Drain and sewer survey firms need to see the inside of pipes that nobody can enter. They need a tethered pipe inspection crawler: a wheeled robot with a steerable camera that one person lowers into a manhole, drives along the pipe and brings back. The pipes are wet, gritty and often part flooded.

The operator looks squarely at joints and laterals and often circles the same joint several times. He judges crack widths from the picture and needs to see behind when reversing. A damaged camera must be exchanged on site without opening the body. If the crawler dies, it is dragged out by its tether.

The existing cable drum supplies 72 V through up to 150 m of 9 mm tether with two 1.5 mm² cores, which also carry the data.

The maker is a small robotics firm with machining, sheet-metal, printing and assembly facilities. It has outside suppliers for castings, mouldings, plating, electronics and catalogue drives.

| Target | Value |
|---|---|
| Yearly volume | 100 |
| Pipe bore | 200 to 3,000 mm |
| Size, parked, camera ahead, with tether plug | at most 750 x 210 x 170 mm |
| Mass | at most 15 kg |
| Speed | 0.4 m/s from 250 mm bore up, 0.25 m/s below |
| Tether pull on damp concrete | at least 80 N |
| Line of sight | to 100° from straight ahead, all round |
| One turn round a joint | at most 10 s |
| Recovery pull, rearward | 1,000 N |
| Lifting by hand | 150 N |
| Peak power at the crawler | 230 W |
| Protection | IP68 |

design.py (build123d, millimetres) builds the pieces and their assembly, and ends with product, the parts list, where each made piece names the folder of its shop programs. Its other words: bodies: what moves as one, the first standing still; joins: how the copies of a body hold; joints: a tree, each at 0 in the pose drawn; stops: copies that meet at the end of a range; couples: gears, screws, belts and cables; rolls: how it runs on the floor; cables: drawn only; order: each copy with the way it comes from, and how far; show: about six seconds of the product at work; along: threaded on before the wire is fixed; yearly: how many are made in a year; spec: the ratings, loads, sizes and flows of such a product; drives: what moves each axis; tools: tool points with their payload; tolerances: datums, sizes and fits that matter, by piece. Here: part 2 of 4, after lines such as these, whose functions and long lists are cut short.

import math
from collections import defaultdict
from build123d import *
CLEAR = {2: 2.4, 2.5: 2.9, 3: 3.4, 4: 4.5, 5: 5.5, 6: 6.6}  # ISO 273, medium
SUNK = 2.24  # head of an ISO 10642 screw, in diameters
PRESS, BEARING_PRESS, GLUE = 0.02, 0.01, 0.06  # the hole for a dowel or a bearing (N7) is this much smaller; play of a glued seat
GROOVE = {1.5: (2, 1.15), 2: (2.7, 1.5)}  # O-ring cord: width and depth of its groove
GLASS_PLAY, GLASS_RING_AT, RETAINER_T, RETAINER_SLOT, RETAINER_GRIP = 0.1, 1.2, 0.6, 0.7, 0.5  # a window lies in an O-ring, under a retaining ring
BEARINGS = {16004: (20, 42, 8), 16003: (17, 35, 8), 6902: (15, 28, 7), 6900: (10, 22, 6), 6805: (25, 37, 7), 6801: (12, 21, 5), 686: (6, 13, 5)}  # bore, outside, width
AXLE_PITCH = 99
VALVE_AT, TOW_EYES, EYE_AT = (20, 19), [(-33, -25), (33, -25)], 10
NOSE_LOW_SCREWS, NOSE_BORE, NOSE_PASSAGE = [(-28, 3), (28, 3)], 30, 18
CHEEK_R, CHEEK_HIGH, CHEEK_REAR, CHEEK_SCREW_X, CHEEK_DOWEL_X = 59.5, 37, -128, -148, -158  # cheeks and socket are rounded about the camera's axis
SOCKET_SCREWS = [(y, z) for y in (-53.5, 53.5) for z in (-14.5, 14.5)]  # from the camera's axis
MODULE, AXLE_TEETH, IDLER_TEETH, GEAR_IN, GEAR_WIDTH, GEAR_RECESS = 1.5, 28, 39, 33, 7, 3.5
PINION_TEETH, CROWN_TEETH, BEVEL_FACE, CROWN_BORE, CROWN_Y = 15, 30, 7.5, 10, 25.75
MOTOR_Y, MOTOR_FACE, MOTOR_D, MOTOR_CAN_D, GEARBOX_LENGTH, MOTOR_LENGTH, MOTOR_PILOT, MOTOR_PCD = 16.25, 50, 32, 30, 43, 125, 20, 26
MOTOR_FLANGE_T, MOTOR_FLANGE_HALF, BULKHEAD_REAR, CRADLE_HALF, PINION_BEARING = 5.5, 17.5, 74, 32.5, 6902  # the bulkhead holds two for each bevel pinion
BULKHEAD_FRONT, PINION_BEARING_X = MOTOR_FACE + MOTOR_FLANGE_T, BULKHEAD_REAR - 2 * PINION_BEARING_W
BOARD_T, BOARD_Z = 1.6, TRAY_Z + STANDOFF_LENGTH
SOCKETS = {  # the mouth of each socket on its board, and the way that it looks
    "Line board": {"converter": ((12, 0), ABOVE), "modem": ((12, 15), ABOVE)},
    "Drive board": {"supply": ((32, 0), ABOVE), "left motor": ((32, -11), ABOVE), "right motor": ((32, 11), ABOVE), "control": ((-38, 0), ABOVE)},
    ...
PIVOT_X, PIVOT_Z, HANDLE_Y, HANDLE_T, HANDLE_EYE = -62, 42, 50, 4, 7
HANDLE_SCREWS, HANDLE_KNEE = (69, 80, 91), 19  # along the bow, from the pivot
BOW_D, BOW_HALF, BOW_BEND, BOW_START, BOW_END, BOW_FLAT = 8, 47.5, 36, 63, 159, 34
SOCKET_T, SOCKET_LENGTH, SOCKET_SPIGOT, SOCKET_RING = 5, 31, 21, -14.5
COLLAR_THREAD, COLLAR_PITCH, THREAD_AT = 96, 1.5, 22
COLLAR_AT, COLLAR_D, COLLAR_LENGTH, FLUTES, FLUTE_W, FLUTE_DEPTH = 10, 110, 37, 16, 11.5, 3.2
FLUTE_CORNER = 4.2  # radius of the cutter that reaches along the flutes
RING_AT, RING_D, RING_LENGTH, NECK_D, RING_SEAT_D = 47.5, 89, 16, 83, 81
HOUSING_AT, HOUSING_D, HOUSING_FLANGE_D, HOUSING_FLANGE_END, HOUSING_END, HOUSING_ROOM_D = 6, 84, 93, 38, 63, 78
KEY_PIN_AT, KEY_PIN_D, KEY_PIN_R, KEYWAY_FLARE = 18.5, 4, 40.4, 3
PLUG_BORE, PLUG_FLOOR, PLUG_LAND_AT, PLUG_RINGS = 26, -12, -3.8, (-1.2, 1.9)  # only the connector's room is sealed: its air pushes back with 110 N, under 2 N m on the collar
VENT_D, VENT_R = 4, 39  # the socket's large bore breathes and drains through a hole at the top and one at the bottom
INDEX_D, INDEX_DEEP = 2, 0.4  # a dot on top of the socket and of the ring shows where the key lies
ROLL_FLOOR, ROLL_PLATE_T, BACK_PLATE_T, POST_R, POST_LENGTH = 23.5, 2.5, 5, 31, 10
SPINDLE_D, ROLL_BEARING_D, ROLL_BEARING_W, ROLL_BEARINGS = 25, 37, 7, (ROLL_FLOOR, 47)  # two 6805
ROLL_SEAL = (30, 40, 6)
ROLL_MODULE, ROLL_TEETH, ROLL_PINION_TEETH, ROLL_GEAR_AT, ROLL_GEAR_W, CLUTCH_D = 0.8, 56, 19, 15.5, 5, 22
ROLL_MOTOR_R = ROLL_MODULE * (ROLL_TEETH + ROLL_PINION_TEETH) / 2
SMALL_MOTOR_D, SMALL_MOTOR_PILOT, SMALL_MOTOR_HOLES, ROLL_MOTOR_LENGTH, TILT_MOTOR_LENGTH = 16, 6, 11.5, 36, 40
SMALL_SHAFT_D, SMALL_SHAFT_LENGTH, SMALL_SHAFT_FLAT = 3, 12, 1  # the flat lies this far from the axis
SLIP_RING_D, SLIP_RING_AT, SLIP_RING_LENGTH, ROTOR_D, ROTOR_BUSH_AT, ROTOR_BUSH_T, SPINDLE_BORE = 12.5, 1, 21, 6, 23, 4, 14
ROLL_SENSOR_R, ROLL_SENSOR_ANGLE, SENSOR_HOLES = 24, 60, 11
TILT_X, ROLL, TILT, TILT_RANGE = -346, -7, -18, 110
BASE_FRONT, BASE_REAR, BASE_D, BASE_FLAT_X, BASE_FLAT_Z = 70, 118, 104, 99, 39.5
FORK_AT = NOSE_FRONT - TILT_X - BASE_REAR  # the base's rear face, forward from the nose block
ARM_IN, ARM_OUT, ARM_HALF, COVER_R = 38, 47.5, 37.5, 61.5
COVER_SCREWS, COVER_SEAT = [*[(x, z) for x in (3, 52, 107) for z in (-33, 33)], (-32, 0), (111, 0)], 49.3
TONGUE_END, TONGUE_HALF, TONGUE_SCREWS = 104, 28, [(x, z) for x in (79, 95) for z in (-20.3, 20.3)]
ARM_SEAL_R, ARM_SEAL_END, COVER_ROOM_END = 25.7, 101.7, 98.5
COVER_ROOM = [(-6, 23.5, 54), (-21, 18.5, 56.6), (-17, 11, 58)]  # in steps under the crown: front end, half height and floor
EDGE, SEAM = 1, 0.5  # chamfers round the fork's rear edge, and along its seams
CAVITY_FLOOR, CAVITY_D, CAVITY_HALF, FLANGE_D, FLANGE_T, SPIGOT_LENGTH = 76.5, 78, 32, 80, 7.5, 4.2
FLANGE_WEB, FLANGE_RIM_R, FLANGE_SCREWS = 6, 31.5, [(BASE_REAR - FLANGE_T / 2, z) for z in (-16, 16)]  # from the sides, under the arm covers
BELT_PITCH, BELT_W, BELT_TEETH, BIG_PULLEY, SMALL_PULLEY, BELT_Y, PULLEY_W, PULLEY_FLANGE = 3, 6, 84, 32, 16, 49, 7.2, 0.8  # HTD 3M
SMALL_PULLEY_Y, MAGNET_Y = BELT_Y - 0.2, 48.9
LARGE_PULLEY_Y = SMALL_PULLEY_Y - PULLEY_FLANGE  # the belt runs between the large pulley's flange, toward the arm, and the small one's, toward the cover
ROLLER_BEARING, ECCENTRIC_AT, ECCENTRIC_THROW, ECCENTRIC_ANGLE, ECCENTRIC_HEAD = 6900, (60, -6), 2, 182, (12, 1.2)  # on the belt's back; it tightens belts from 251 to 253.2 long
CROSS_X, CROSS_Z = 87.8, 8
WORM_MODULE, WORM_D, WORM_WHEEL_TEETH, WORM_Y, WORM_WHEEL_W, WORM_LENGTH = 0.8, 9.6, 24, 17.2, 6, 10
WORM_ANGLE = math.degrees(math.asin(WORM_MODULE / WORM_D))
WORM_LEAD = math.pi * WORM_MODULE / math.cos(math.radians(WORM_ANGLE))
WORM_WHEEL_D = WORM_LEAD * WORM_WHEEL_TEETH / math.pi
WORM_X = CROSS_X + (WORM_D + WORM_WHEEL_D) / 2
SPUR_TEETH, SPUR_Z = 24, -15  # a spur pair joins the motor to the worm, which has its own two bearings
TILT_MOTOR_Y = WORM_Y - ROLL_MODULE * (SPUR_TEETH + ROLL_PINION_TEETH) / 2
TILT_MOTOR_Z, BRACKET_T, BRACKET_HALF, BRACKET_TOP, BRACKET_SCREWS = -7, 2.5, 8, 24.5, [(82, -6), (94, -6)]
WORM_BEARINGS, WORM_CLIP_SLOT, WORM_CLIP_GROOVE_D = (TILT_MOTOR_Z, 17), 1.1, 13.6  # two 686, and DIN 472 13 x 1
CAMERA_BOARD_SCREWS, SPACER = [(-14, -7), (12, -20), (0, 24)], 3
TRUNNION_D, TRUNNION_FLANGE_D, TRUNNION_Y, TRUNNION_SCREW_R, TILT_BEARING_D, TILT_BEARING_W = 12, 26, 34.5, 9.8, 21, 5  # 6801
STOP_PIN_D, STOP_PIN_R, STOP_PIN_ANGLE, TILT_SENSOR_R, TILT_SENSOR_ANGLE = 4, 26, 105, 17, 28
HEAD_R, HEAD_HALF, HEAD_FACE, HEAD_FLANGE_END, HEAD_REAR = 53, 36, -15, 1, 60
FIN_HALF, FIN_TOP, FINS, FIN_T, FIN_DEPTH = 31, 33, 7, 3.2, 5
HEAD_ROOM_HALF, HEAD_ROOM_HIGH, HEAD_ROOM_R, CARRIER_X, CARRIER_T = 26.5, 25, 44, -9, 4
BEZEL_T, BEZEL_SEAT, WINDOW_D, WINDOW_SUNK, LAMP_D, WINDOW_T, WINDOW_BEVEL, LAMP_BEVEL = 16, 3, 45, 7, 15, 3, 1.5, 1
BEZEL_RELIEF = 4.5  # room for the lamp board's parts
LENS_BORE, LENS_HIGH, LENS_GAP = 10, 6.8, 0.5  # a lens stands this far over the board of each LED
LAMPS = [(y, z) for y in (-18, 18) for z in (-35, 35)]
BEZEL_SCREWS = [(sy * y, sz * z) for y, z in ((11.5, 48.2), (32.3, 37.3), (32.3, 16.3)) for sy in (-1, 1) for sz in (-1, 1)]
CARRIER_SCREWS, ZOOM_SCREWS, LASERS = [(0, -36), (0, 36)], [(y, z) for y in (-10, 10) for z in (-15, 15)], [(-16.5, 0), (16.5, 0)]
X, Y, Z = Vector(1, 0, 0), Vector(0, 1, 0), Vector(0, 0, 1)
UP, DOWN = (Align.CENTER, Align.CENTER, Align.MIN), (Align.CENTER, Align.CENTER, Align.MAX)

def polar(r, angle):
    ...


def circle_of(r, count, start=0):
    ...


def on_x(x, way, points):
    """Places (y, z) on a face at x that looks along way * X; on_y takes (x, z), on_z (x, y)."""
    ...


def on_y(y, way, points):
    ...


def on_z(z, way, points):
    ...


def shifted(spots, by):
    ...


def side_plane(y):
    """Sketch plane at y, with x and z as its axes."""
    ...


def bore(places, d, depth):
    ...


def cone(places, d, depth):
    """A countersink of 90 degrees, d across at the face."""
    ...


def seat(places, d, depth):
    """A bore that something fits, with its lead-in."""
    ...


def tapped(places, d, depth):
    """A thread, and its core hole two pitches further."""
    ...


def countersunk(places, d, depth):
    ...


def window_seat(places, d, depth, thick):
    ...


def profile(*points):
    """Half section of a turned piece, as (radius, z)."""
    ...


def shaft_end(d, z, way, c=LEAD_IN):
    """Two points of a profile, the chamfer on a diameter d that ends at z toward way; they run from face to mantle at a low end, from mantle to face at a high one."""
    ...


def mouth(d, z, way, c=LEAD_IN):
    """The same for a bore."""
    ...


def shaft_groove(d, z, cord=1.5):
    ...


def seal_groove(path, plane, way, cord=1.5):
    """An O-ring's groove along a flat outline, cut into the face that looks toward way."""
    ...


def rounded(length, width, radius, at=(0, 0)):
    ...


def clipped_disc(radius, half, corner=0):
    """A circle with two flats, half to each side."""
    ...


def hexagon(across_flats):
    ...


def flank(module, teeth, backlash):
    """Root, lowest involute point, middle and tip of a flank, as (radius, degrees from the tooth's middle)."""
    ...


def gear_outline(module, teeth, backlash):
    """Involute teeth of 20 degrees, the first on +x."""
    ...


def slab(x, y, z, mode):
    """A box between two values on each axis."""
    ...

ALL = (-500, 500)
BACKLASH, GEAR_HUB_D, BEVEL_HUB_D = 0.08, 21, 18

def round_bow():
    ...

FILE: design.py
def make_handle_bow():
    flat = HANDLE_Y - BOW_HALF
    with BuildPart() as bow:
        add(round_bow())
        with BuildSketch():  # flats for the arm outside and the nuts inside
            with Locations(*[(BOW_START + BOW_FLAT / 2, s * BOW_HALF + way * (flat + 4.5)) for s in (-1, 1) for way in (-1, 1)]):
                SlotOverall(BOW_FLAT + 9, 9)
        extrude(amount=BOW_D, both=True, mode=Mode.SUBTRACT)
        bore(on_y(BOW_HALF + BOW_D, 1, [(x, 0) for x in HANDLE_SCREWS]), CLEAR[3], 2 * (BOW_HALF + BOW_D))
    return bow.part


# ---------------------------------------------------------------- roll joint: z runs forward from the nose block's face, x is up
POSTS, ROLL_MOTOR_AT = circle_of(POST_R, 3), (-ROLL_MOTOR_R, 0)
CAMERA_VALVE_AT, ROLL_LEADS_AT, ROLL_PLUG_AT = polar(30, -60), polar(ROLL_MOTOR_R + 1.5, 153), polar(29, 97)
ROLL_MOTOR_SCREWS = [(-ROLL_MOTOR_R, s * SMALL_MOTOR_HOLES / 2) for s in (-1, 1)]
SOCKET_HOLES, PLUG_BOSS_D, PLUG_BOSS_END, PLUG_FACE, PLUG_BODY_D, PLUG_BACK = [(z, y) for y, z in SOCKET_SCREWS], 24, -8, -10, 10, -4
RECEPTACLE_D, RECEPTACLE_FLANGE_D, CONNECTOR_FLANGE_T = 16, 29, PLUG_BOSS_END - PLUG_FACE
PLUG_SCREWS, RECEPTACLE_SCREWS = ([polar(r, a) for a in (0, 160, 210)] for r in (9.3, 12))  # uneven, so that each half of the connector goes on one way only
BACK_PLATE_RING, LEAD_WAY = HOUSING_AT + BACK_PLATE_T / 2, 4


def sensor_holes(r, angle):
    return [tuple(Vector(polar(r, angle)) + Vector(polar(s * SENSOR_HOLES / 2, angle + 90)))[:2] for s in (-1, 1)]


def make_camera_socket():
    r, spigot = COLLAR_THREAD / 2, NOSE_BORE - 0.06
    with BuildPart() as socket:
        revolve(profile((RECEPTACLE_D / 2, -SOCKET_SPIGOT), *shaft_end(spigot, -SOCKET_SPIGOT, -1), *shaft_groove(spigot, SOCKET_RING), (spigot / 2, 0), (r + 0.5, 0), (r + 0.5, SOCKET_T),
                        (r - 1.2, SOCKET_T), (r - 1.2, THREAD_AT - 1.2), (r, THREAD_AT), *shaft_end(COLLAR_THREAD, SOCKET_LENGTH, 1, 1.2), *mouth(HOUSING_D, SOCKET_LENGTH, 1, 1),
                        (HOUSING_D / 2, SOCKET_T), (PLUG_BORE / 2 + 0.5, SOCKET_T), (PLUG_BORE / 2, SOCKET_T - 1.2), (PLUG_BORE / 2, PLUG_FLOOR), (RECEPTACLE_D / 2, PLUG_FLOOR)), Axis.Z)
        with BuildSketch() as wings:
            add(clipped_disc(CHEEK_R, CHEEK_HIGH / 2, 3))
            Circle(r + 0.5)
            fillet([v for v in wings.vertices() if abs(math.hypot(v.X, v.Y) - r - 0.5) < 0.01 and abs(v.Y) > 1], 5.5)
            Circle(r - 2, mode=Mode.SUBTRACT)
        extrude(amount=SOCKET_T)
        bore(on_z(SOCKET_T, 1, SOCKET_HOLES), CLEAR[4], SOCKET_T)
        bore(on_z(SOCKET_T, 1, circle_of(VENT_R, 2)), VENT_D, SOCKET_T)
        bore(on_z(SOCKET_T, 1, [CAMERA_VALVE_AT]), 12, 3)  # room for the camera's valve
        bore(on_z(-SOCKET_SPIGOT, -1, [(0, 0)]), RECEPTACLE_D + 2 * GROOVE[1.5][0], GROOVE[1.5][1])
        tapped(on_z(-SOCKET_SPIGOT, -1, RECEPTACLE_SCREWS), 2, 3.6)
        bore(on_x(r, 1, [(0, KEY_PIN_AT)]), KEY_PIN_D - PRESS, 10)
        bore(on_x(r + 0.5, 1, [(0, SOCKET_T / 2)]), INDEX_D, INDEX_DEEP)
    return socket.part


def make_collar():
    r, thread, skirt, lip = COLLAR_D / 2, COLLAR_THREAD / 2, THREAD_AT - COLLAR_AT, HOUSING_FLANGE_END - COLLAR_AT
    with BuildPart() as collar:
        revolve(profile((thread, skirt + 0.5), (thread + 0.5, skirt), *mouth(COLLAR_THREAD + 1, 0, -1), *shaft_end(COLLAR_D, 0, -1, 1), (r, COLLAR_LENGTH - 6), (r - 5, COLLAR_LENGTH), *mouth(NECK_D + 0.6, COLLAR_LENGTH, 1),
                        (NECK_D / 2 + 0.3, lip), (thread + 0.5, lip), (thread + 0.5, lip - 6), (thread, lip - 6)), Axis.Z)
        with BuildSketch():
            with PolarLocations(r - FLUTE_DEPTH, FLUTES, 180 / FLUTES):
                RectangleRounded(FLUTE_W, FLUTE_W, FLUTE_CORNER, align=(Align.MIN, Align.CENTER))
        extrude(amount=COLLAR_LENGTH, mode=Mode.SUBTRACT)
    return collar.part


def make_roll_ring():
    with BuildPart() as ring:
        revolve(profile(*mouth(RING_SEAT_D, 0, -1, 0.2), *shaft_end(RING_D, 0, -1), *shaft_end(RING_D, RING_LENGTH, 1), (RING_SEAT_D / 2, RING_LENGTH)), Axis.Z)
        bore(on_x(RING_D / 2, 1, [(0, RING_LENGTH / 2)]), INDEX_D, INDEX_DEEP)
    return ring.part


def make_roll_housing():
    """Its two bearings go in from both ends, against a shoulder that takes a knock on the camera."""
    spigot, shoulder, seal = HOUSING_D - 0.08, (ROLL_BEARINGS[0] + ROLL_BEARING_W, ROLL_BEARINGS[1]), HOUSING_END - ROLL_SEAL[2] - 0.5
    ring, bearing = RING_SEAT_D - GLUE, ROLL_BEARING_D - BEARING_PRESS
    with BuildPart() as housing:
        revolve(profile(*mouth(HOUSING_ROOM_D, HOUSING_AT, -1), *shaft_end(spigot, HOUSING_AT, -1, 1),
                        (spigot / 2, SOCKET_LENGTH), (HOUSING_FLANGE_D / 2, SOCKET_LENGTH), (HOUSING_FLANGE_D / 2, HOUSING_FLANGE_END), (NECK_D / 2, HOUSING_FLANGE_END), (NECK_D / 2, RING_AT),
                        (ring / 2, RING_AT), *shaft_end(ring, HOUSING_END, 1), *mouth(ROLL_SEAL[1], HOUSING_END, 1), (ROLL_SEAL[1] / 2, seal), *mouth(bearing, seal, 1),
                        (bearing / 2, shoulder[1]), (17, shoulder[1]), (17, shoulder[0]), (bearing / 2, shoulder[0]), *mouth(bearing, ROLL_FLOOR, -1), (HOUSING_ROOM_D / 2, ROLL_FLOOR)), Axis.Z)
        with BuildSketch(Plane.XY.offset(ROLL_FLOOR)):  # three pockets; the lowest holds the motor
            for angle in (60, 180, 300):
                SlotArc(Edge.make_circle(ROLL_MOTOR_R, start_angle=angle - 36, end_angle=angle + 36), SMALL_MOTOR_D + 0.6)
        extrude(amount=HOUSING_END - ROLL_FLOOR - 2, mode=Mode.SUBTRACT)
        tapped(on_z(ROLL_FLOOR, -1, POSTS), 3, 6)
        with BuildSketch(Plane.YZ.offset(KEY_PIN_R - 0.2)):  # keyway, flared at its mouth
            wide, flare = KEY_PIN_D + 0.1, KEYWAY_FLARE + 1
            with Locations((0, HOUSING_AT)):
                SlotCenterPoint((0, 0), (0, KEY_PIN_AT + 0.5 - HOUSING_AT), wide)
                Polygon((-wide / 2 - flare, -1), (wide / 2 + flare, -1), (wide / 2, KEYWAY_FLARE), (-wide / 2, KEYWAY_FLARE), align=None)
        extrude(amount=3, mode=Mode.SUBTRACT)
    return housing.part


def make_roll_motor_plate():
    with BuildPart() as plate:
        Cylinder(HOUSING_ROOM_D / 2 - 0.04, ROLL_PLATE_T, align=UP)
        for points, d in (([(0, 0)], 34), (POSTS, CLEAR[3]), ([ROLL_MOTOR_AT], SMALL_MOTOR_PILOT), ([ROLL_LEADS_AT], 8)):
            bore(on_z(0, -1, points), d, ROLL_PLATE_T)
        countersunk(on_z(0, -1, ROLL_MOTOR_SCREWS), 2, ROLL_PLATE_T)
    return plate.part


def make_back_plate():
    """It seals the camera: an O-ring round its rim and under the plug, sealing screws, and no other hole that goes through but the valve's. Two O-rings on its boss seal the connector in the socket."""
    front, rim, relief, land = HOUSING_AT + BACK_PLATE_T, HOUSING_ROOM_D - 0.08, SPINDLE_END - 1, PLUG_BORE - 0.16
    with BuildPart() as plate:
        revolve(profile((PLUG_BODY_D / 2, PLUG_BOSS_END), *shaft_end(PLUG_BOSS_D, PLUG_BOSS_END, -1, 0.3), (PLUG_BOSS_D / 2, PLUG_LAND_AT - 1), (land / 2, PLUG_LAND_AT),
                        *[p for z in PLUG_RINGS for p in shaft_groove(land, z)], (land / 2, HOUSING_AT), (rim / 2, HOUSING_AT), *shaft_groove(rim, BACK_PLATE_RING),
                        *shaft_end(rim, front, 1), (16.5, front), (16.5, relief), *mouth(SLIP_RING_D + GLUE, relief, 1), ((SLIP_RING_D + GLUE) / 2, SLIP_RING_AT), (PLUG_BODY_D / 2, SLIP_RING_AT)), Axis.Z)
        countersunk(on_z(HOUSING_AT, -1, POSTS), 3, BACK_PLATE_T)
        bore(on_z(HOUSING_AT, -1, [CAMERA_VALVE_AT]), 6, BACK_PLATE_T)  # M6 of the valve
        bore(on_z(PLUG_BOSS_END, -1, [(0, 0)]), PLUG_BODY_D + 2 * GROOVE[1.5][0], GROOVE[1.5][1])
        tapped(on_z(PLUG_BOSS_END, -1, PLUG_SCREWS), 2, 3.6)
        tapped(on_z(front, 1, sensor_holes(ROLL_SENSOR_R, ROLL_SENSOR_ANGLE)), 2, 3)
        with BuildSketch(Plane.XY.offset(PLUG_BACK)):  # room for the slack of the plug's leads, on both sides of the slip ring
            SlotOverall(PLUG_BOSS_D - 4, LEAD_WAY + 0.2, rotation=90)
        extrude(amount=front - PLUG_BACK, mode=Mode.SUBTRACT)
        with BuildSketch(Plane.XY.offset(HOUSING_AT + 1.5)):  # way of the motor's and the sensor's leads
            SlotCenterPoint((0, 15), (0, 22), LEAD_WAY + 0.2)
        extrude(amount=BACK_PLATE_T, mode=Mode.SUBTRACT)
    return plate.part


SPINDLE_END, CLUTCH_NUT_AT, CLUTCH_NUT_T = 10, 10.5, 4
SPINDLE_RING, SPINDLE_ROOM_D, FLANGE_SEAT_Y, HUB_FILLET = FORK_AT + FLANGE_T + 1.8, 18, 35.8, 1.5
SPUR_RELIEF_D, SPUR_RELIEF_DEEP = 12, 1.2  # room for the teeth of the worm's spur gear, whichever way round the spindle goes in


def make_spindle():
    """Its web and its hub spring back from a knock of 900 N across the bezel."""
    r, shoulder, face, spigot = SPINDLE_D / 2, ROLL_BEARINGS[1] + ROLL_BEARING_W, FORK_AT + FLANGE_T, CAVITY_D - 0.06
    gear, dish, bush, flange = ROLL_GEAR_AT + ROLL_GEAR_W, FORK_AT + FLANGE_WEB, ROTOR_BUSH_AT + ROTOR_BUSH_T, FLANGE_D - 0.04
    with BuildPart() as spindle:
        revolve(profile(*mouth(SPINDLE_BORE, SPINDLE_END, -1), *shaft_end(CLUTCH_D, SPINDLE_END, -1, 0.7), (CLUTCH_D / 2, gear), (r, gear), (r, ROLL_FLOOR - 1.3), (r - 0.55, ROLL_FLOOR - 1.3),
                        (r - 0.55, ROLL_FLOOR), (r, ROLL_FLOOR), (r, shoulder), (14, shoulder), (14, shoulder + 0.3), (ROLL_SEAL[0] / 2, shoulder + 2.5), (ROLL_SEAL[0] / 2, FORK_AT),
                        (flange / 2, FORK_AT), (flange / 2, face), (spigot / 2, face), *shaft_groove(spigot, SPINDLE_RING), *shaft_end(spigot, face + SPIGOT_LENGTH, 1),
                        (36.5, face + SPIGOT_LENGTH), (36.5, face), (FLANGE_RIM_R, face), (FLANGE_RIM_R, dish), *mouth(SPINDLE_ROOM_D, dish, 1, 1.5), (SPINDLE_ROOM_D / 2, bush), (SPINDLE_BORE / 2, bush)), Axis.Z)
        fillet(spindle.edges().filter_by(GeomType.CIRCLE).filter_by_position(Axis.Z, FORK_AT, FORK_AT).sort_by(SortBy.RADIUS)[0], HUB_FILLET)
        bore(on_z(dish, 1, [(s * (SPUR_Z + ROLL_GEAR_W / 2), s * WORM_Y) for s in (-1, 1)]), SPUR_RELIEF_D, SPUR_RELIEF_DEEP)
        for s in (-1, 1):  # blind threads under spot faces
            spots = on_y(s * FLANGE_SEAT_Y, s, [(z, FORK_AT + BASE_REAR - x) for x, z in FLANGE_SCREWS])
            bore(shifted(spots, 5), 4, 5)
            tapped(spots, 3, 5.2)
    return spindle.part


def make_roll_gear():
    with BuildPart() as gear:
        extrude(gear_outline(ROLL_MODULE, ROLL_TEETH, 0.05), amount=ROLL_GEAR_W, dir=Z)
        Hole(CLUTCH_D / 2 + 0.02)
    return gear.part


PINION_HUB, PINION_HUB_D, SPUR_HUB_D, WORM_JOURNAL_D = 4, 10, 12, 6


def hubbed_gear(teeth, hole, hub):
    with BuildPart() as gear:
        extrude(gear_outline(ROLL_MODULE, teeth, 0.05), amount=ROLL_GEAR_W, dir=Z)
        Cylinder(hub / 2, PINION_HUB, align=DOWN)
        extrude(hole, amount=ROLL_GEAR_W, both=True, mode=Mode.SUBTRACT)
        bore(on_x(hub / 2, 1, [(0, -PINION_HUB / 2)]), 2, hub / 2)
    return gear.part


def pinion_bore():
    """The D of the small motors' shafts, with play for the retaining compound."""
    with BuildSketch() as sketch:
        Circle((SMALL_SHAFT_D + GLUE) / 2)
        with Locations((SMALL_SHAFT_FLAT + GLUE / 2, 0)):
            Rectangle(1, SMALL_SHAFT_D, align=(Align.MIN, Align.CENTER), mode=Mode.SUBTRACT)
    return sketch.face()


def make_roll_pinion():
    """The flat and the bond take the torque, 0.48 N m when the clutch slips. The tilt motor has the same."""
    return hubbed_gear(ROLL_PINION_TEETH, pinion_bore(), PINION_HUB_D)


def make_worm_spur_gear():
    return hubbed_gear(SPUR_TEETH, Face(Wire.make_circle(WORM_JOURNAL_D / 2)), SPUR_HUB_D)


def make_clutch_nut():
    with BuildPart() as nut:
        Cylinder(15, CLUTCH_NUT_T, align=UP)
        Hole(CLUTCH_D / 2)
        bore(on_z(0, -1, circle_of(13, 2)), 2, 2.5)  # for a pin spanner
    return nut.part


# ---------------------------------------------------------------- fork
def tongue(play):
    with BuildSketch() as sketch:
        with Locations((BASE_FRONT - 20, 0)):
            Rectangle(20, 2 * ARM_HALF + 4, align=(Align.MIN, Align.CENTER))
        with Locations((BASE_FRONT, 0)):
            Rectangle(TONGUE_END - BASE_FRONT - play, 2 * (TONGUE_HALF - play), align=(Align.MIN, Align.CENTER))
        fillet(sketch.vertices().group_by(Axis.X)[-1], 8 - play)
        fillet([v for v in sketch.vertices() if abs(v.X - BASE_FRONT) < 0.01 and abs(v.Y) < ARM_HALF], 3.5 - 10 * play)
    return sketch.face()


def tongue_seal_path():
    front = BASE_FRONT + 2.3
    return rounded(ARM_SEAL_END - front, 2 * ARM_SEAL_R, 6, ((ARM_SEAL_END + front) / 2, 0)).outer_wire()


def cover_seal_path():
    with BuildSketch() as sketch:
        Rectangle(ARM_SEAL_END, 2 * ARM_SEAL_R, align=(Align.MIN, Align.CENTER))
        fillet(sketch.vertices().group_by(Axis.X)[-1], 6)
        Circle(ARM_SEAL_R)
    return sketch.face().outer_wire()


def fork_cavity():
    return clipped_disc(CAVITY_D / 2 - 0.3, CAVITY_HALF, 6.5)


LIP_HALF, FLOOR_POCKET = 33, (56, 22, (0, 8.5))  # the pocket lightens the floor between the board's screws

def make_fork_base():
    with BuildPart() as base:
        with BuildSketch(Plane.YZ.offset(BASE_FRONT - 7)) as section:
            add(clipped_disc(BASE_D / 2, ARM_OUT))
            Rectangle(2 * ARM_OUT, 2 * ARM_HALF)
            fillet([v for v in section.vertices() if abs(abs(v.Y) - ARM_HALF) < 0.01 and abs(v.X) < ARM_OUT - 1], 6.5)  # cutter's radius
        extrude(amount=BASE_REAR - BASE_FRONT + 7)
        chamfer(base.edges().group_by(Axis.X)[-1], EDGE)
        slope = (BASE_D / 2 - BASE_FLAT_Z) / (BASE_FLAT_X - BASE_FRONT)
        with BuildSketch(side_plane(0)) as side:  # slanted flats above and below, and the lip on the lower edge
            top, lip = BASE_FLAT_Z + slope * (BASE_REAR - BASE_FRONT), BASE_FLAT_Z - 7 * slope
            Polygon((BASE_REAR, top), (BASE_FRONT, BASE_FLAT_Z), (BASE_FRONT, 14 - lip), (BASE_FRONT - 7, 2 - lip), (BASE_FRONT - 7, -lip), (BASE_REAR, -top), align=None)
            fillet(side.vertices().sort_by_distance((BASE_FRONT, 14 - lip, 0))[0], 8.5)
        extrude(amount=ARM_OUT, both=True, mode=Mode.INTERSECT)
        for s in (-1, 1):
            slab((0, BASE_FRONT), (s * LIP_HALF, s * ARM_OUT), ALL, Mode.SUBTRACT)
            extrude(side_plane(s * ARM_IN) * tongue(0), amount=ARM_OUT - ARM_IN, dir=s * Y, mode=Mode.SUBTRACT)
            seal_groove(tongue_seal_path(), side_plane(s * ARM_IN), s * Y)
            bore(on_y(s * ARM_IN, s, TONGUE_SCREWS), 3, ARM_IN - CAVITY_HALF + 2)
            tapped(on_y(s * ARM_OUT, s, [p for p in COVER_SCREWS if p[0] > BASE_FRONT]), 3, 5.2)
        extrude(Plane.YZ.offset(CAVITY_FLOOR) * fork_cavity(), amount=BASE_REAR, dir=X, mode=Mode.SUBTRACT)
        extrude(Plane.YZ.offset(CAVITY_FLOOR) * rounded(*FLOOR_POCKET[:2], 6.5, FLOOR_POCKET[2]), amount=3.5, dir=-X, mode=Mode.SUBTRACT)
        seat(on_x(BASE_REAR, 1, [(0, 0)]), FLANGE_D, FLANGE_T)
        seat(on_x(BASE_REAR - FLANGE_T, 1, [(0, 0)]), CAVITY_D, SPIGOT_LENGTH + 0.3)
        for s in (-1, 1):  # behind the spindle's O-ring
            countersunk(on_y(s * ARM_OUT, s, FLANGE_SCREWS), 3, ARM_OUT - CAVITY_HALF)
        tapped(on_x(CAVITY_FLOOR, 1, CAMERA_BOARD_SCREWS), 3, 4.2)
        bore(on_y(ARM_IN, 1, [(CROSS_X, CROSS_Z)]), 22, 8)  # the cross shaft goes in here with its wheel
        countersunk(on_y(ARM_IN, 1, BRACKET_SCREWS), 3, 8)
        bore(on_y(-ARM_IN, -1, [(CROSS_X, CROSS_Z), (CROSS_X, -CROSS_Z)]), 12, 8)
    return base.part


CROSS_BEARING_D, CROSS_BEARING_W, X_RING = 13, 5, (15.1, 2.2, 40.4)  # 686; diameter, width and middle of the X-ring's groove
CROSS_SEAT_D, TILT_SEAT_D = CROSS_BEARING_D - BEARING_PRESS, TILT_BEARING_D - BEARING_PRESS
TILT_SENSOR_HOLES = sensor_holes(TILT_SENSOR_R, TILT_SENSOR_ANGLE)


def make_arm():
    """The right arm; turned over about x, it is the left one."""
    reach = TILT_RANGE + 3
    with BuildPart() as arm:
        with BuildSketch(side_plane(ARM_IN)):
            add(tongue(0.03))
            Rectangle(3 * BASE_REAR, 2 * ARM_HALF, mode=Mode.INTERSECT)
            Rectangle(BASE_FRONT, 2 * ARM_HALF, align=(Align.MIN, Align.CENTER))
            Circle(ARM_HALF)
        extrude(amount=ARM_OUT - ARM_IN, dir=Y)
        chamfer(arm.edges().group_by(Axis.Y)[0], SEAM)
        seat(on_y(ARM_OUT, 1, [(0, 0)]), TILT_SEAT_D, TILT_BEARING_W)
        bore(on_y(ARM_OUT, 1, [(0, 0)]), 17, TILT_BEARING_W + 0.3)
        bore(on_y(ARM_OUT, 1, [(0, 0)]), TRUNNION_D + 0.2, ARM_OUT - ARM_IN)
        bore(on_y(X_RING[2] + X_RING[1] / 2, 1, [(0, 0)]), *X_RING[:2])
        seat(on_y(ARM_IN, -1, [(CROSS_X, CROSS_Z), (CROSS_X, -CROSS_Z)]), CROSS_SEAT_D, CROSS_BEARING_W)  # the one that holds no bearing passes the harness
        bore(on_y(ARM_IN, -1, [(CROSS_X, CROSS_Z), (CROSS_X, -CROSS_Z)]), 11, ARM_OUT - ARM_IN)
        extrude(side_plane(ARM_OUT) * rounded(19, 42, 6.5, (40.5, 0)), amount=7, dir=-Y, mode=Mode.SUBTRACT)
        seal_groove(cover_seal_path(), side_plane(ARM_OUT), Y)
        countersunk(on_y(ARM_OUT, 1, TONGUE_SCREWS), 3, ARM_OUT - ARM_IN)
        tapped(on_y(ARM_OUT, 1, [p for p in COVER_SCREWS if p[0] < BASE_FRONT]), 3, 5.2)
        tapped(on_y(ARM_OUT, 1, TILT_SENSOR_HOLES), 2, 4.2)
        tapped(on_y(ARM_OUT, 1, [ECCENTRIC_AT]), 3, 6.2)
        with BuildSketch(side_plane(ARM_IN)):  # its ends stop the head
            SlotArc(Edge.make_three_point_arc(*[polar(STOP_PIN_R, STOP_PIN_ANGLE + a) for a in (-reach + 1, 0, reach - 1)]), STOP_PIN_D + 1)
        extrude(amount=3, dir=Y, mode=Mode.SUBTRACT)
    return arm.part


def make_arm_cover():
    with BuildPart() as cover:
        with BuildSketch(side_plane(ARM_OUT)):
            Rectangle(BASE_REAR, 2 * ARM_HALF, align=(Align.MIN, Align.CENTER))
            Circle(ARM_HALF)
        extrude(amount=COVER_R - ARM_OUT + 1, dir=Y)
        chamfer(cover.edges().group_by(Axis.Y)[0], SEAM)
        Cylinder(COVER_R, 4 * BASE_REAR, rotation=(0, 90, 0), mode=Mode.INTERSECT)
        with BuildSketch(Plane.YZ):  # bevel round the nose
            Polygon((51, ARM_HALF + 1), (63, ARM_HALF + 1), (63, ARM_HALF - 11), align=None)
        revolve(axis=Axis((0, 0, 0), -Y), revolution_arc=180, mode=Mode.SUBTRACT)
        with BuildSketch(Plane.XY):  # chamfer on the rear edge
            Polygon((BASE_REAR, COVER_R - EDGE), (BASE_REAR, COVER_R + 1), (BASE_REAR - EDGE - 1, COVER_R + 1), align=None)
        revolve(axis=Axis.X, mode=Mode.SUBTRACT)
        for front, half, floor in COVER_ROOM:
            extrude(side_plane(ARM_OUT) * rounded(COVER_ROOM_END - front, 2 * half, 8.5, ((front + COVER_ROOM_END) / 2, 0)), amount=floor - ARM_OUT, dir=Y, mode=Mode.SUBTRACT)
        bore(on_y(COVER_R, 1, COVER_SCREWS), CLEAR[3], COVER_R - ARM_OUT)
        bore(on_y(COVER_R, 1, COVER_SCREWS), 6.5, COVER_R - COVER_SEAT)
        with BuildSketch(side_plane(COVER_SEAT)):  # the nose screw's seat is open to the rim
            with Locations((min(COVER_SCREWS)[0] - 5, 0)):
                SlotCenterToCenter(10, 6.5)
        extrude(amount=COVER_R, dir=Y, mode=Mode.SUBTRACT)
    return cover.part


CLUTCH_SEAT_D, CLUTCH_SPRING, DISC_SPRING = 8, 1, 0.83  # the springs of the roll's and the tilt's clutch are pressed to these heights
CLUTCH_THREAD_AT, FLAT_Y = WORM_Y - WORM_WHEEL_W / 2 - 6.5, BELT_Y + 0.8  # the flats for the pulleys' set screws begin here


def make_cross_shaft():
    """z runs along the fork's y."""
    wheel, end = (WORM_Y - WORM_WHEEL_W / 2, WORM_Y + WORM_WHEEL_W / 2), SMALL_PULLEY_Y + PULLEY_W
    with BuildPart() as shaft:
        revolve(profile((0, -ARM_IN - CROSS_BEARING_W), *shaft_end(6, -ARM_IN - CROSS_BEARING_W, -1), (3, 0.1 - ARM_IN), (3.4, 0.1 - ARM_IN), (3.4, CLUTCH_THREAD_AT - 0.6), (CLUTCH_SEAT_D / 2, CLUTCH_THREAD_AT), (CLUTCH_SEAT_D / 2, wheel[1]),
                        (6, wheel[1]), (6, wheel[1] + 3), (4, wheel[1] + 5), (4, ARM_IN - 0.1), (3, ARM_IN - 0.1), (3, SMALL_PULLEY_Y - 0.5), (2.5, SMALL_PULLEY_Y), *shaft_end(5, end, 1), (0, end)), Axis.Z)
        slab((2, 3), ALL, (FLAT_Y, end), Mode.SUBTRACT)
    return shaft.part


def make_worm_wheel():
    twist = math.degrees(WORM_WHEEL_W * math.tan(math.radians(WORM_ANGLE)) / (WORM_WHEEL_D / 2))
    with BuildPart() as wheel:
        teeth = gear_outline(WORM_WHEEL_D / WORM_WHEEL_TEETH, WORM_WHEEL_TEETH, 0.08).moved(Pos(Z=-WORM_WHEEL_W / 2) * Rot(Z=-twist / 2))
        add(Solid.extrude_linear_with_rotation(teeth, (0, 0, 0), (0, 0, WORM_WHEEL_W), twist))
        Hole(CLUTCH_SEAT_D / 2 + 0.02)
    return wheel.part


WORM_NECK_D, WORM_GAP = 7.6, 0.58  # the gap between two turns is this wide at the root
WORM_SHOULDERS = (WORM_BEARINGS[0] + CROSS_BEARING_W - CROSS_Z, WORM_BEARINGS[1] - CROSS_Z)
WORM_ENDS = (SPUR_Z - PINION_HUB - CROSS_Z, WORM_SHOULDERS[1] + CROSS_BEARING_W)


def worm_blank():
    tip, half, journal, neck = WORM_D + 2 * WORM_MODULE, WORM_LENGTH / 2, WORM_JOURNAL_D / 2, WORM_NECK_D / 2
    (low, high), (start, end) = WORM_SHOULDERS, WORM_ENDS
    return [(0, start), *shaft_end(WORM_JOURNAL_D, start, -1), (journal, low), (neck, low), (neck, -half), *shaft_end(tip, -half, -1, 0.8), *shaft_end(tip, half, 1, 0.8),
            (neck, half), (neck, high), (journal, high), *shaft_end(WORM_JOURNAL_D, end, 1), (0, end)]


def make_worm():
    """Single start, right-handed; a gap lies on -x at z = 0."""
    root, tip = WORM_D / 2 - 1.2 * WORM_MODULE, WORM_D / 2 + WORM_MODULE
    flare = WORM_GAP / 2 + (tip + 0.3 - root) * math.tan(math.radians(20))
    turn = Solid.sweep(profile((root, -WORM_GAP / 2), (tip + 0.3, -flare), (tip + 0.3, flare), (root, WORM_GAP / 2)).face(), Wire([Edge.make_helix(WORM_LEAD, WORM_LEAD, root)]), is_frenet=True)
    with BuildPart() as worm:
        revolve(profile(*worm_blank()), Axis.Z)
        for k in range(-3, 3):
            add(turn.moved(Pos(Z=k * WORM_LEAD) * Rot(Z=180)), mode=Mode.SUBTRACT)
    return worm.part


TILT_MOTOR_SCREWS = [(WORM_X, TILT_MOTOR_Y + s * SMALL_MOTOR_HOLES / 2) for s in (-1, 1)]


def make_tilt_bracket():
    """It carries the motor and both bearings of the worm, between a lip and a circlip."""
    bottom, column, (low, high), top_seat = TILT_MOTOR_Z - BRACKET_T, WORM_Y - BRACKET_HALF, WORM_BEARINGS, WORM_BEARINGS[1] + CROSS_BEARING_W
    with BuildPart() as bracket:
        with BuildSketch(Plane.YZ.offset(WORM_X)) as side:
            Polygon((TILT_MOTOR_Y - 9, bottom), (CAVITY_HALF, bottom), (CAVITY_HALF, 15), (WORM_Y + BRACKET_HALF, BRACKET_TOP), (column, BRACKET_TOP), (column, high), (WORM_Y + 7, high),
                    (WORM_Y + 7, low + CROSS_BEARING_W), (column, low + CROSS_BEARING_W), (column, TILT_MOTOR_Z), (TILT_MOTOR_Y - 9, TILT_MOTOR_Z), align=None)
            fillet([v for v in side.vertices() if abs(v.X - WORM_Y - 7) < 0.01], 2.1)
        extrude(amount=BRACKET_HALF, both=True)
        slab((78.5, WORM_X), (22, CAVITY_HALF), (bottom, low + CROSS_BEARING_W - 0.5), Mode.ADD)
        seat(on_z(BRACKET_TOP, 1, [(WORM_X, WORM_Y)]), CROSS_SEAT_D, BRACKET_TOP - low)
        bore(on_z(low, 1, [(WORM_X, WORM_Y)]), 10.5, BRACKET_T)
        bore(on_z(top_seat + WORM_CLIP_SLOT, 1, [(WORM_X, WORM_Y)]), WORM_CLIP_GROOVE_D, WORM_CLIP_SLOT)
        bore(on_z(bottom, -1, [(WORM_X, TILT_MOTOR_Y)]), SMALL_MOTOR_PILOT, BRACKET_T)
        countersunk(on_z(bottom, -1, TILT_MOTOR_SCREWS), 2, BRACKET_T)
        tapped(on_y(CAVITY_HALF, 1, BRACKET_SCREWS), 3, 7)
    return bracket.part


PITCH_LINE = 0.38  # the belt's cords lie this far outside a pulley's teeth


def pulley_r(teeth):
    return teeth * BELT_PITCH / (2 * math.pi)


def pulley(teeth, hole, screw):
    """HTD 3M pulley with one flange; a groove and the set screw lie on +x."""
    tip = pulley_r(teeth) - PITCH_LINE
    with BuildPart() as wheel:
        with BuildSketch():
            Circle(tip)
            with PolarLocations(tip + 0.75, teeth):
                SlotOverall(4, 2, mode=Mode.SUBTRACT)
        extrude(amount=PULLEY_W)
        Cylinder(tip + 1.6, PULLEY_FLANGE, align=UP)
        Hole(hole / 2)
        bore(on_x(tip, 1, [(0, PULLEY_W / 2)]), screw, tip)
    return wheel.part


def make_small_pulley():
    return pulley(SMALL_PULLEY, 5, 2.5)


def make_large_pulley():
    with BuildPart() as wheel:
        add(pulley(BIG_PULLEY, TRUNNION_D, 3))
        bore(on_z(0, -1, [(0, 0)]), 19, PULLEY_FLANGE)  # room for the trunnion's circlip
    return wheel.part


ROLLER_BORE, ROLLER_D, ROLLER_W = BEARINGS[ROLLER_BEARING]
ROLLER_AT, ROLLER_SHIM = Vector(ECCENTRIC_AT) + Vector(polar(ECCENTRIC_THROW, ECCENTRIC_ANGLE)), BELT_Y - ARM_OUT


def make_eccentric():
    """A spanner turns it about its screw, which then clamps the roller's inner ring and its shim to the arm. z = 0 is under the head."""
    (flats, high), length = ECCENTRIC_HEAD, ROLLER_W + ROLLER_SHIM - 0.2
    with BuildPart() as eccentric:
        revolve(profile((0, -length), *shaft_end(ROLLER_BORE, -length, -1, 0.3), (ROLLER_BORE / 2, 0), (0.56 * flats, 0), (0.56 * flats, high), (0, high)), Axis.Z)
        extrude(hexagon(flats), amount=length, both=True, mode=Mode.INTERSECT)
        countersunk(on_z(high, 1, [(-ECCENTRIC_THROW, 0)]), 3, length + high)
    return eccentric.part


def camera_board_outline():
    with BuildSketch() as sketch:  # cut back for the worm wheel and the bracket
        Polygon((-30, -40), (18, -40), (18, -3), (6, -3), (6, 40), (-30, 40), align=None)
        fillet(sketch.vertices().sort_by_distance((6, -3, 0))[0], 2)
        Circle(CAVITY_D / 2 - 2, mode=Mode.INTERSECT)
    return sketch.face()


def make_camera_board():
    with BuildPart() as board:
        extrude(camera_board_outline(), amount=BOARD_T, dir=Z)
        bore(on_z(0, -1, CAMERA_BOARD_SCREWS), 3.2, BOARD_T)
    return board.part


# ---------------------------------------------------------------- head
TRUNNION_SCREWS, TRUNNION_SEAL_D = circle_of(TRUNNION_SCREW_R, 3), 14
STOP_PINS = {s: polar(STOP_PIN_R, s * STOP_PIN_ANGLE) for s in (-1, 1)}
FIN_PITCH = (2 * FIN_HALF - FIN_T) / (FINS - 1)
FIN_GAPS = [(k - FINS / 2 + 1) * FIN_PITCH for k in range(FINS - 1)]


def head_room():
    return clipped_disc(HEAD_ROOM_R, HEAD_ROOM_HALF, 8.5)


def bezel_seal_path():
    return head_room().outer_wire().offset_2d(2)


def make_head_shell():
    gap = FIN_PITCH - FIN_T
    with BuildPart() as shell:
        slab((HEAD_FLANGE_END, HEAD_REAR), (-FIN_HALF, FIN_HALF), (-FIN_TOP, FIN_TOP), Mode.ADD)
        chamfer(shell.edges().group_by(Axis.X)[-1], 1.5)
        for s in (-1, 1):
            with BuildSketch(Plane.XY.offset(s * FIN_TOP)):
                with Locations(*[(HEAD_REAR, y) for y in FIN_GAPS]):
                    SlotOverall(2 * (HEAD_REAR - HEAD_FLANGE_END - 1), gap)
            extrude(amount=FIN_DEPTH, dir=-s * Z, mode=Mode.SUBTRACT)
        extrude(Plane.YZ.offset(HEAD_FACE) * clipped_disc(HEAD_R, HEAD_HALF, 5), amount=HEAD_FLANGE_END - HEAD_FACE, dir=X)
        chamfer(shell.edges().group_by(Axis.X)[0], SEAM)
        with BuildSketch(side_plane(0)) as boss:
            Circle(TRUNNION_FLANGE_D / 2 + 1.5)
            with Locations((HEAD_FLANGE_END, 0)):
                Rectangle(6, 50, align=(Align.MAX, Align.CENTER))
            fillet([v for v in boss.vertices() if abs(v.X - HEAD_FLANGE_END) < 0.01 and abs(v.Y) < 20], 5.5)
        extrude(amount=HEAD_HALF, both=True)
        extrude(Plane.YZ.offset(HEAD_FACE) * head_room(), amount=CARRIER_X - HEAD_FACE, dir=X, mode=Mode.SUBTRACT)
        extrude(Plane.YZ.offset(HEAD_FACE) * rounded(2 * HEAD_ROOM_HALF, 2 * HEAD_ROOM_HIGH, 8.5), amount=HEAD_REAR - 3 - HEAD_FACE, dir=X, mode=Mode.SUBTRACT)
        seal_groove(bezel_seal_path(), Plane.YZ.offset(HEAD_FACE), -X)
        tapped(on_x(HEAD_FACE, -1, BEZEL_SCREWS), 3, 6)
        tapped(on_x(CARRIER_X, -1, CARRIER_SCREWS), 3, 5.5)
        for s in (-1, 1):
            bore(on_y(s * HEAD_HALF, s, [(0, 0)]), TRUNNION_FLANGE_D + 0.2, HEAD_HALF - TRUNNION_Y)
            bore(on_y(s * TRUNNION_Y, s, [(0, 0)]), TRUNNION_SEAL_D, GROOVE[1.5][1])
            bore(on_y(s * TRUNNION_Y, s, [(0, 0)]), 10, TRUNNION_Y - HEAD_ROOM_HALF)
            tapped(on_y(s * TRUNNION_Y, s, TRUNNION_SCREWS), 2.5, 5.7)
            bore(on_y(s * HEAD_HALF, s, [STOP_PINS[s]]), STOP_PIN_D - PRESS, 5.5)
    return shell.part


def make_bezel():
    face = HEAD_FACE - BEZEL_T
    with BuildPart() as bezel:
        extrude(Plane.YZ.offset(face) * clipped_disc(HEAD_R, HEAD_HALF, 5), amount=BEZEL_T, dir=X)
        with BuildSketch(Plane.XY):  # bevels: 4 round the ends, 8 along the sides
            Polygon((face, 0), (HEAD_FACE, 0), (HEAD_FACE, HEAD_R + 1), (face + 5, HEAD_R + 1), (face, HEAD_R - 4), align=None)
        revolve(axis=Axis.X, mode=Mode.INTERSECT)
        with BuildSketch(Plane.XY):
            Polygon((face, HEAD_HALF - 8), (face + 9, HEAD_HALF + 1), (face, HEAD_HALF + 1), align=None)
            mirror(about=Plane.XZ)
        extrude(amount=HEAD_R, both=True, mode=Mode.SUBTRACT)
        with BuildSketch(Plane.YZ.offset(face)):  # a scallop for each screw, open to the rim
            for y, z in BEZEL_SCREWS:
                outward = math.degrees(math.atan2(z, y) if abs(z) > HEAD_HALF else math.atan2(0, y))
                with Locations(Pos(y, z) * Rot(Z=outward) * Pos(5, 0)):
                    SlotCenterToCenter(10, 7)
        extrude(amount=BEZEL_T - BEZEL_SEAT, mode=Mode.SUBTRACT)
        bore(on_x(HEAD_FACE, 1, BEZEL_SCREWS), CLEAR[3], BEZEL_SEAT)
        window_seat(on_x(face, -1, [(0, 0)]), WINDOW_D, WINDOW_SUNK, WINDOW_T)
        bore(on_x(face, -1, [(0, 0)]), WINDOW_D - 4, BEZEL_T)
        window_seat(on_x(face, -1, LAMPS), LAMP_D, WINDOW_SUNK, WINDOW_T)
        bore(on_x(face, -1, LAMPS), LENS_BORE, BEZEL_T)
        for points, d, bevel in (([(0, 0)], WINDOW_D, WINDOW_BEVEL), (LAMPS, LAMP_D, LAMP_BEVEL)):
            cone(on_x(face, -1, points), d + 2 * bevel, bevel + 0.1)
        extrude(Plane.YZ.offset(HEAD_FACE) * head_room(), amount=BEZEL_RELIEF, dir=-X, mode=Mode.SUBTRACT)
    return bezel.part


TRUNNION_SPIGOT, HOLLOW_END = TRUNNION_Y - HEAD_ROOM_HALF, MAGNET_Y + 2.1


def trunnion(end, hole):
    """z runs outward from the seat in the head."""
    r, groove = TRUNNION_D / 2, ARM_OUT - TRUNNION_Y
    return profile((hole / 2, -TRUNNION_SPIGOT), *shaft_end(9.96, -TRUNNION_SPIGOT, -1), (4.98, 0), (TRUNNION_FLANGE_D / 2, 0), (TRUNNION_FLANGE_D / 2, 3), (r, 3), (r, groove), (r - 0.25, groove),
                   (r - 0.25, groove + 1.1), (r, groove + 1.1), *shaft_end(TRUNNION_D, end - TRUNNION_Y, 1), *mouth(hole, end - TRUNNION_Y, 1))


def make_drive_trunnion():
    end = LARGE_PULLEY_Y + PULLEY_W
    with BuildPart() as pin:
        revolve(trunnion(end, 5), Axis.Z)
        slab((TRUNNION_D / 2 - 0.7, TRUNNION_D), ALL, (FLAT_Y - TRUNNION_Y, end), Mode.SUBTRACT)
        countersunk(on_z(3, 1, TRUNNION_SCREWS), 2.5, 3)
    return pin.part


def make_hollow_trunnion():
    with BuildPart() as pin:
        revolve(trunnion(HOLLOW_END, 8), Axis.Z)
        countersunk(on_z(3, 1, TRUNNION_SCREWS), 2.5, 3)
    return pin.part


def carrier_outline():
    return Face(head_room().outer_wire().offset_2d(-0.5))


def make_lens_carrier():
    """x across the head, z forward."""
    with BuildPart() as carrier:
        extrude(carrier_outline(), amount=CARRIER_T, dir=Z)
        for points, d in (([(0, 0)], 24), (LASERS, 6), (CARRIER_SCREWS, CLEAR[3]), ([SOCKETS["Lamp board"]["supply"][0]], 9)):
            bore(on_z(CARRIER_T, 1, points), d, CARRIER_T)
        countersunk(on_z(CARRIER_T, 1, ZOOM_SCREWS), 2, CARRIER_T)
    return carrier.part


LAMP_BOARD_OPENING = 41


def make_lamp_board():
    with BuildPart() as board:
        extrude(carrier_outline(), amount=BOARD_T, dir=Z)
        Hole(LAMP_BOARD_OPENING / 2)
        bore(on_z(0, -1, CARRIER_SCREWS), 3.2, BOARD_T)
    return board.part


# ---------------------------------------------------------------- bought: fasteners, bearings and seals
CAP_HEAD = {2: (3.8, 1.5), 2.5: (4.5, 2), 3: (5.5, 2.5), 4: (7, 3), 5: (8.5, 4)}  # ISO 4762: diameter and key
BUTTON_HEAD = {3: (5.7, 1.65, 2), 4: (7.6, 2.2, 2.5), 5: (9.5, 2.75, 3), 6: (10.5, 3.3, 4)}  # ISO 7380: diameter, height and key


def shank(d, length):
    return [(0, -length), *shaft_end(d, -length, -1, 0.12 * d)]


def key_socket(top, key, depth):
    extrude(Pos(Z=top) * hexagon(key), amount=depth, dir=-Z, mode=Mode.SUBTRACT)


def make_cap_screw(d, length):
    head, key = CAP_HEAD[d]
    with BuildPart() as screw:
        revolve(profile(*shank(d, length), (d / 2, 0), (head / 2, 0), *shaft_end(head, d, 1, 0.1 * d), (0, d)), Axis.Z)
        key_socket(d, key, 0.55 * d)
    return screw.part


def make_button_screw(d, length):
    head, high, key = BUTTON_HEAD[d]
    with BuildPart() as screw:
        with BuildSketch(Plane.XZ):
            with BuildLine():
                Polyline((0.65 * key, high), (0, high), *shank(d, length), (d / 2, 0), (head / 2, 0), (head / 2, 0.2 * high))
                RadiusArc((head / 2, 0.2 * high), (0.65 * key, high), -0.65 * head)
            make_face()
        revolve(axis=Axis.Z)
        key_socket(high, key, 0.65 * high)
    return screw.part


def make_sunk_screw(d, length):
    with BuildPart() as screw:
        revolve(profile(*shank(d, length), (d / 2, (1 - SUNK) * d / 2), (SUNK * d / 2, 0), (0, 0)), Axis.Z)
        key_socket(0, 0.65 * d, 0.45 * d)
    return screw.part


def make_set_screw(d, length):
    with BuildPart() as screw:
        revolve(profile(*shank(d, length), (d / 2, 0), (0, 0)), Axis.Z)
        key_socket(0, d / 2, 0.4 * length)
    return screw.part


def make_dowel(d, length):
    with BuildPart() as pin:
        revolve(profile((0, 0), *shaft_end(d, 0, -1, d / 10), *shaft_end(d, length, 1, d / 10), (0, length)), Axis.Z)
    return pin.part


def make_ring(inside, outside, high):
    """A washer, bush, spacer or ring magnet."""
    with BuildPart() as ring:
        Cylinder(outside / 2, high, align=UP)
        Hole(inside / 2)
    return ring.part


def make_spring_washer():
    with BuildPart() as washer:
        Cylinder(4.6, 1.2, align=UP)
        Hole(2.55)
        slab((0, 5), (-0.3, 0.3), ALL, Mode.SUBTRACT)
    return washer.part


def make_nut(d, across_flats, high, collar=0):
    with BuildPart() as nut:
        extrude(hexagon(across_flats), amount=high - collar, dir=Z)
        Cylinder(across_flats / 2 - 0.1, high, align=UP)
        Hole(d / 2)
    return nut.part


def make_post():
    with BuildPart() as post:
        revolve(profile(*shank(3, 6), (1.5, -0.75), (1.18, -0.75), (1.18, 0), *shaft_end(6.5, 0, -1, 0.44), *shaft_end(6.5, POST_LENGTH, 1, 0.44), (0, POST_LENGTH)), Axis.Z)
        extrude(Rot(Z=30) * hexagon(5.5), amount=POST_LENGTH, both=True, mode=Mode.INTERSECT)
        bore(on_z(POST_LENGTH, 1, [(0, 0)]), 3, 6)
    return post.part


def make_eye_bolt():
    with BuildPart() as bolt:
        revolve(profile(*shank(5, 10), (2.5, 0), (5.5, 0), (5.5, 1.5), (3, 4), (0, 4)), Axis.Z)
        with Locations((0, 0, EYE_AT)):
            Torus(6.5, 2, rotation=(90, 0, 0))
    return bolt.part


def make_inner_ring(number):
    d, outside, wide = BEARINGS[number]
    return make_ring(d, d + 0.32 * (outside - d), wide)


def make_outer_ring(number):
    """With its balls and shields."""
    d, outside, wide = BEARINGS[number]
    race, shield = (outside - 0.32 * (outside - d)) / 2, (d + 0.32 * (outside - d)) / 2 + 0.05
    with BuildPart() as ring:
        revolve(profile((race, 0), (outside / 2, 0), (outside / 2, wide), (race, wide), (race, wide - 0.3), (shield, wide - 0.3), (shield, 0.3), (race, 0.3)), Axis.Z)
    return ring.part


def make_circlip(groove, wide, lug, thick, way):
    """DIN 471 on a shaft (way 1) or DIN 472 in a bore (way -1), as it sits on the floor of its groove."""
    r, eyes = groove / 2, groove / 2 + way * lug * 0.55
    with BuildPart() as clip:
        with BuildSketch():
            Circle(max(r, r + way * wide))
            Circle(min(r, r + way * wide), mode=Mode.SUBTRACT)
            with PolarLocations(eyes, 2, math.degrees(-lug / eyes), math.degrees(2 * lug / eyes), endpoint=True):
                Circle(0.44 * lug)
                Circle(0.2 * lug, mode=Mode.SUBTRACT)
            with Locations((r, 0)):
                Rectangle(3 * lug, 1.3 * lug, mode=Mode.SUBTRACT)
        extrude(amount=thick)
    return clip.part


def make_lip_seal(d, outside, wide):
    """Two lips back to back, with grease between them: the water presses the outer one on, the fill gas the inner."""
    r, case, web = d / 2, outside / 2, d / 2 + 0.35 * wide
    half = [(case - 1.5, 0.5), (case - 1.5, 0.1), (web, 0.1), (web, 0.47), (r + 0.6, 0.47), (r - 0.1, 0.35)]
    upper, lower = ([(x, (0.5 + way * h) * wide) for x, h in half] for way in (1, -1))
    with BuildPart() as seal:
        revolve(profile(*shaft_end(outside, 0, -1, 0.4), (case, wide), *upper, (r + 0.9, wide / 2), *lower[::-1]), Axis.Z)
    return seal.part


def make_retaining_ring(d):
    """For a bore of d."""
    with BuildPart() as ring:
        add(make_ring(d - 1.6, d + 2 * RETAINER_GRIP, RETAINER_T))
        slab((0, d), (-2, 2), ALL, Mode.SUBTRACT)
    return ring.part


def make_o_ring(inside, cord=1.5):
    with BuildPart() as ring:
        Torus((inside + cord) / 2, cord / 2)
    return ring.part


def make_laid_ring(path, cord=1.5):
    """An O-ring as it lies in a groove of that outline."""
    with BuildPart() as ring:
        with BuildSketch(Plane(origin=path @ 0, z_dir=path % 0)):
            Circle(cord / 2)
        sweep(path=path)
    return ring.part


def make_x_ring():
    middle = (TRUNNION_D + X_RING[0]) / 4
    with BuildPart() as ring:
        with BuildSketch(Plane.XZ):
            with Locations((middle, 0)):
                Rectangle(1.2, 1.2)
                with GridLocations(0.94, 0.94, 2, 2):
                    Circle(0.42)
        revolve(axis=Axis.Z)
    return ring.part


def make_wave_spring():
    return make_ring(CLUTCH_D + 0.4, 29, CLUTCH_SPRING)


def make_disc_spring():
    """DIN 2093 B 16, pressed down from 1.05 by half its travel: 300 N."""
    with BuildPart() as spring:
        revolve(profile((8, 0), (8, 0.6), (4.1, DISC_SPRING), (4.1, DISC_SPRING - 0.6)), Axis.Z)
    return spring.part


# ---------------------------------------------------------------- bought: drives; a motor's face is at z = 0, and its shaft points to +z
MOTOR_HOLES, SMALL_MOTOR_SCREWS = circle_of(MOTOR_PCD / 2, 4, 45), circle_of(SMALL_MOTOR_HOLES / 2, 2, 90)
PINION_SHOULDER, PINION_CLIP, PINION_END = AXLE_PITCH - BULKHEAD_REAR, AXLE_PITCH - PINION_BEARING_X, AXLE_PITCH - BULKHEAD_FRONT - 0.3  # from the apex
MOTOR_SHAFT_D, MOTOR_SHAFT_LENGTH, MOTOR_KEY, MOTOR_KEY_AT, PINION_GROOVE_D = 8, 27, (2, 2, 20), 16, 14.3  # DIN 6885 A 2 x 2 x 20, and DIN 471 15 x 1
MOTOR_KEY_SUNK, MOTOR_KEYWAY_DEEP = 1.2, 1  # in the shaft and in the pinion
MOTOR_SHAFT_HEAD = (12, 3)  # diameter and length of the shaft's head, which is captive in the gearbox


def gear_motor(d, can, gearbox, length, pilot, shaft):
    revolve(profile((0, -length), *shaft_end(can, -length, -1, 1), (can / 2, -gearbox), (d / 2, -gearbox), (d / 2, 0), (pilot / 2 - 0.02, 0), (pilot / 2 - 0.02, 2),
                    (shaft / 2 + 0.02, 2), (shaft / 2 + 0.02, -shaft - 0.1), (0, -shaft - 0.1)), Axis.Z)


def make_drive_motor():
    with BuildPart() as motor:
        gear_motor(MOTOR_D, MOTOR_CAN_D, GEARBOX_LENGTH, MOTOR_LENGTH, MOTOR_PILOT, MOTOR_SHAFT_D)
        bore(on_z(-MOTOR_SHAFT_D - 0.1, -1, [(0, 0)]), MOTOR_SHAFT_HEAD[0] + 0.2, MOTOR_SHAFT_HEAD[1] + 0.2)
        bore(on_z(0, 1, MOTOR_HOLES), 3, 6)
    return motor.part


def make_small_motor(length):
    with BuildPart() as motor:
        gear_motor(SMALL_MOTOR_D, SMALL_MOTOR_D - 0.4, length - 18, length, SMALL_MOTOR_PILOT, SMALL_SHAFT_D)
        bore(on_z(0, 1, SMALL_MOTOR_SCREWS), 2, 3.5)
    return motor.part


def motor_shaft(d, length):
    revolve(profile((0, -d), (d / 2, -d), *shaft_end(d, length, 1, 0.3), (0, length)), Axis.Z)


def make_drive_motor_shaft():
    with BuildPart() as shaft:
        motor_shaft(MOTOR_SHAFT_D, MOTOR_SHAFT_LENGTH)
        with Locations((0, 0, -MOTOR_SHAFT_D)):
            Cylinder(MOTOR_SHAFT_HEAD[0] / 2, MOTOR_SHAFT_HEAD[1], align=UP)
        with Locations((MOTOR_SHAFT_D / 2 - MOTOR_KEY_SUNK, 0, MOTOR_KEY_AT)):
            add(make_key(*MOTOR_KEY), mode=Mode.SUBTRACT)
    return shaft.part


def make_small_motor_shaft():
    with BuildPart() as shaft:
        motor_shaft(SMALL_SHAFT_D, SMALL_SHAFT_LENGTH)
        slab((SMALL_SHAFT_FLAT, SMALL_SHAFT_D), ALL, (SMALL_SHAFT_LENGTH - ROLL_GEAR_W - PINION_HUB, SMALL_SHAFT_LENGTH), Mode.SUBTRACT)
    return shaft.part

def bevel_gear(teeth, mate, front, back, end):
    """Straight bevel teeth about z, the apex at the origin and the first tooth on +x; front, back and end are the faces' distances from the apex."""
    slope = math.atan2(teeth, mate)
    sin, cos, r, z = math.sin(slope), math.cos(slope), MODULE * teeth / 2, MODULE * mate / 2
    on_back = lambda h: (r + h * cos, z - h * sin)
    side = [(on_back(radius - r / cos), angle / cos) for radius, angle in flank(MODULE, teeth / cos, BACKLASH)]
    rays = [polar(p[0] / p[1], 360 * k / teeth + way * a) for k in range(teeth) for way in (-1, 1) for p, a in side[::-way]]
    add(Solid.make_loft([Wire.make_polygon([(x * h, y * h, h) for x, y in rays]) for h in (z / 3, end + 1)], ruled=True))
    toe = 1 - BEVEL_FACE / math.hypot(r, z)
    inner = lambda h: tuple(toe * v for v in on_back(h))
    revolve(profile((0, front), inner((z - front / toe) / sin), inner(2 * MODULE), on_back(2 * MODULE), on_back((z - back) / sin), (BEVEL_HUB_D / 2, back), (BEVEL_HUB_D / 2, end), (0, end)), Axis.Z, mode=Mode.INTERSECT)
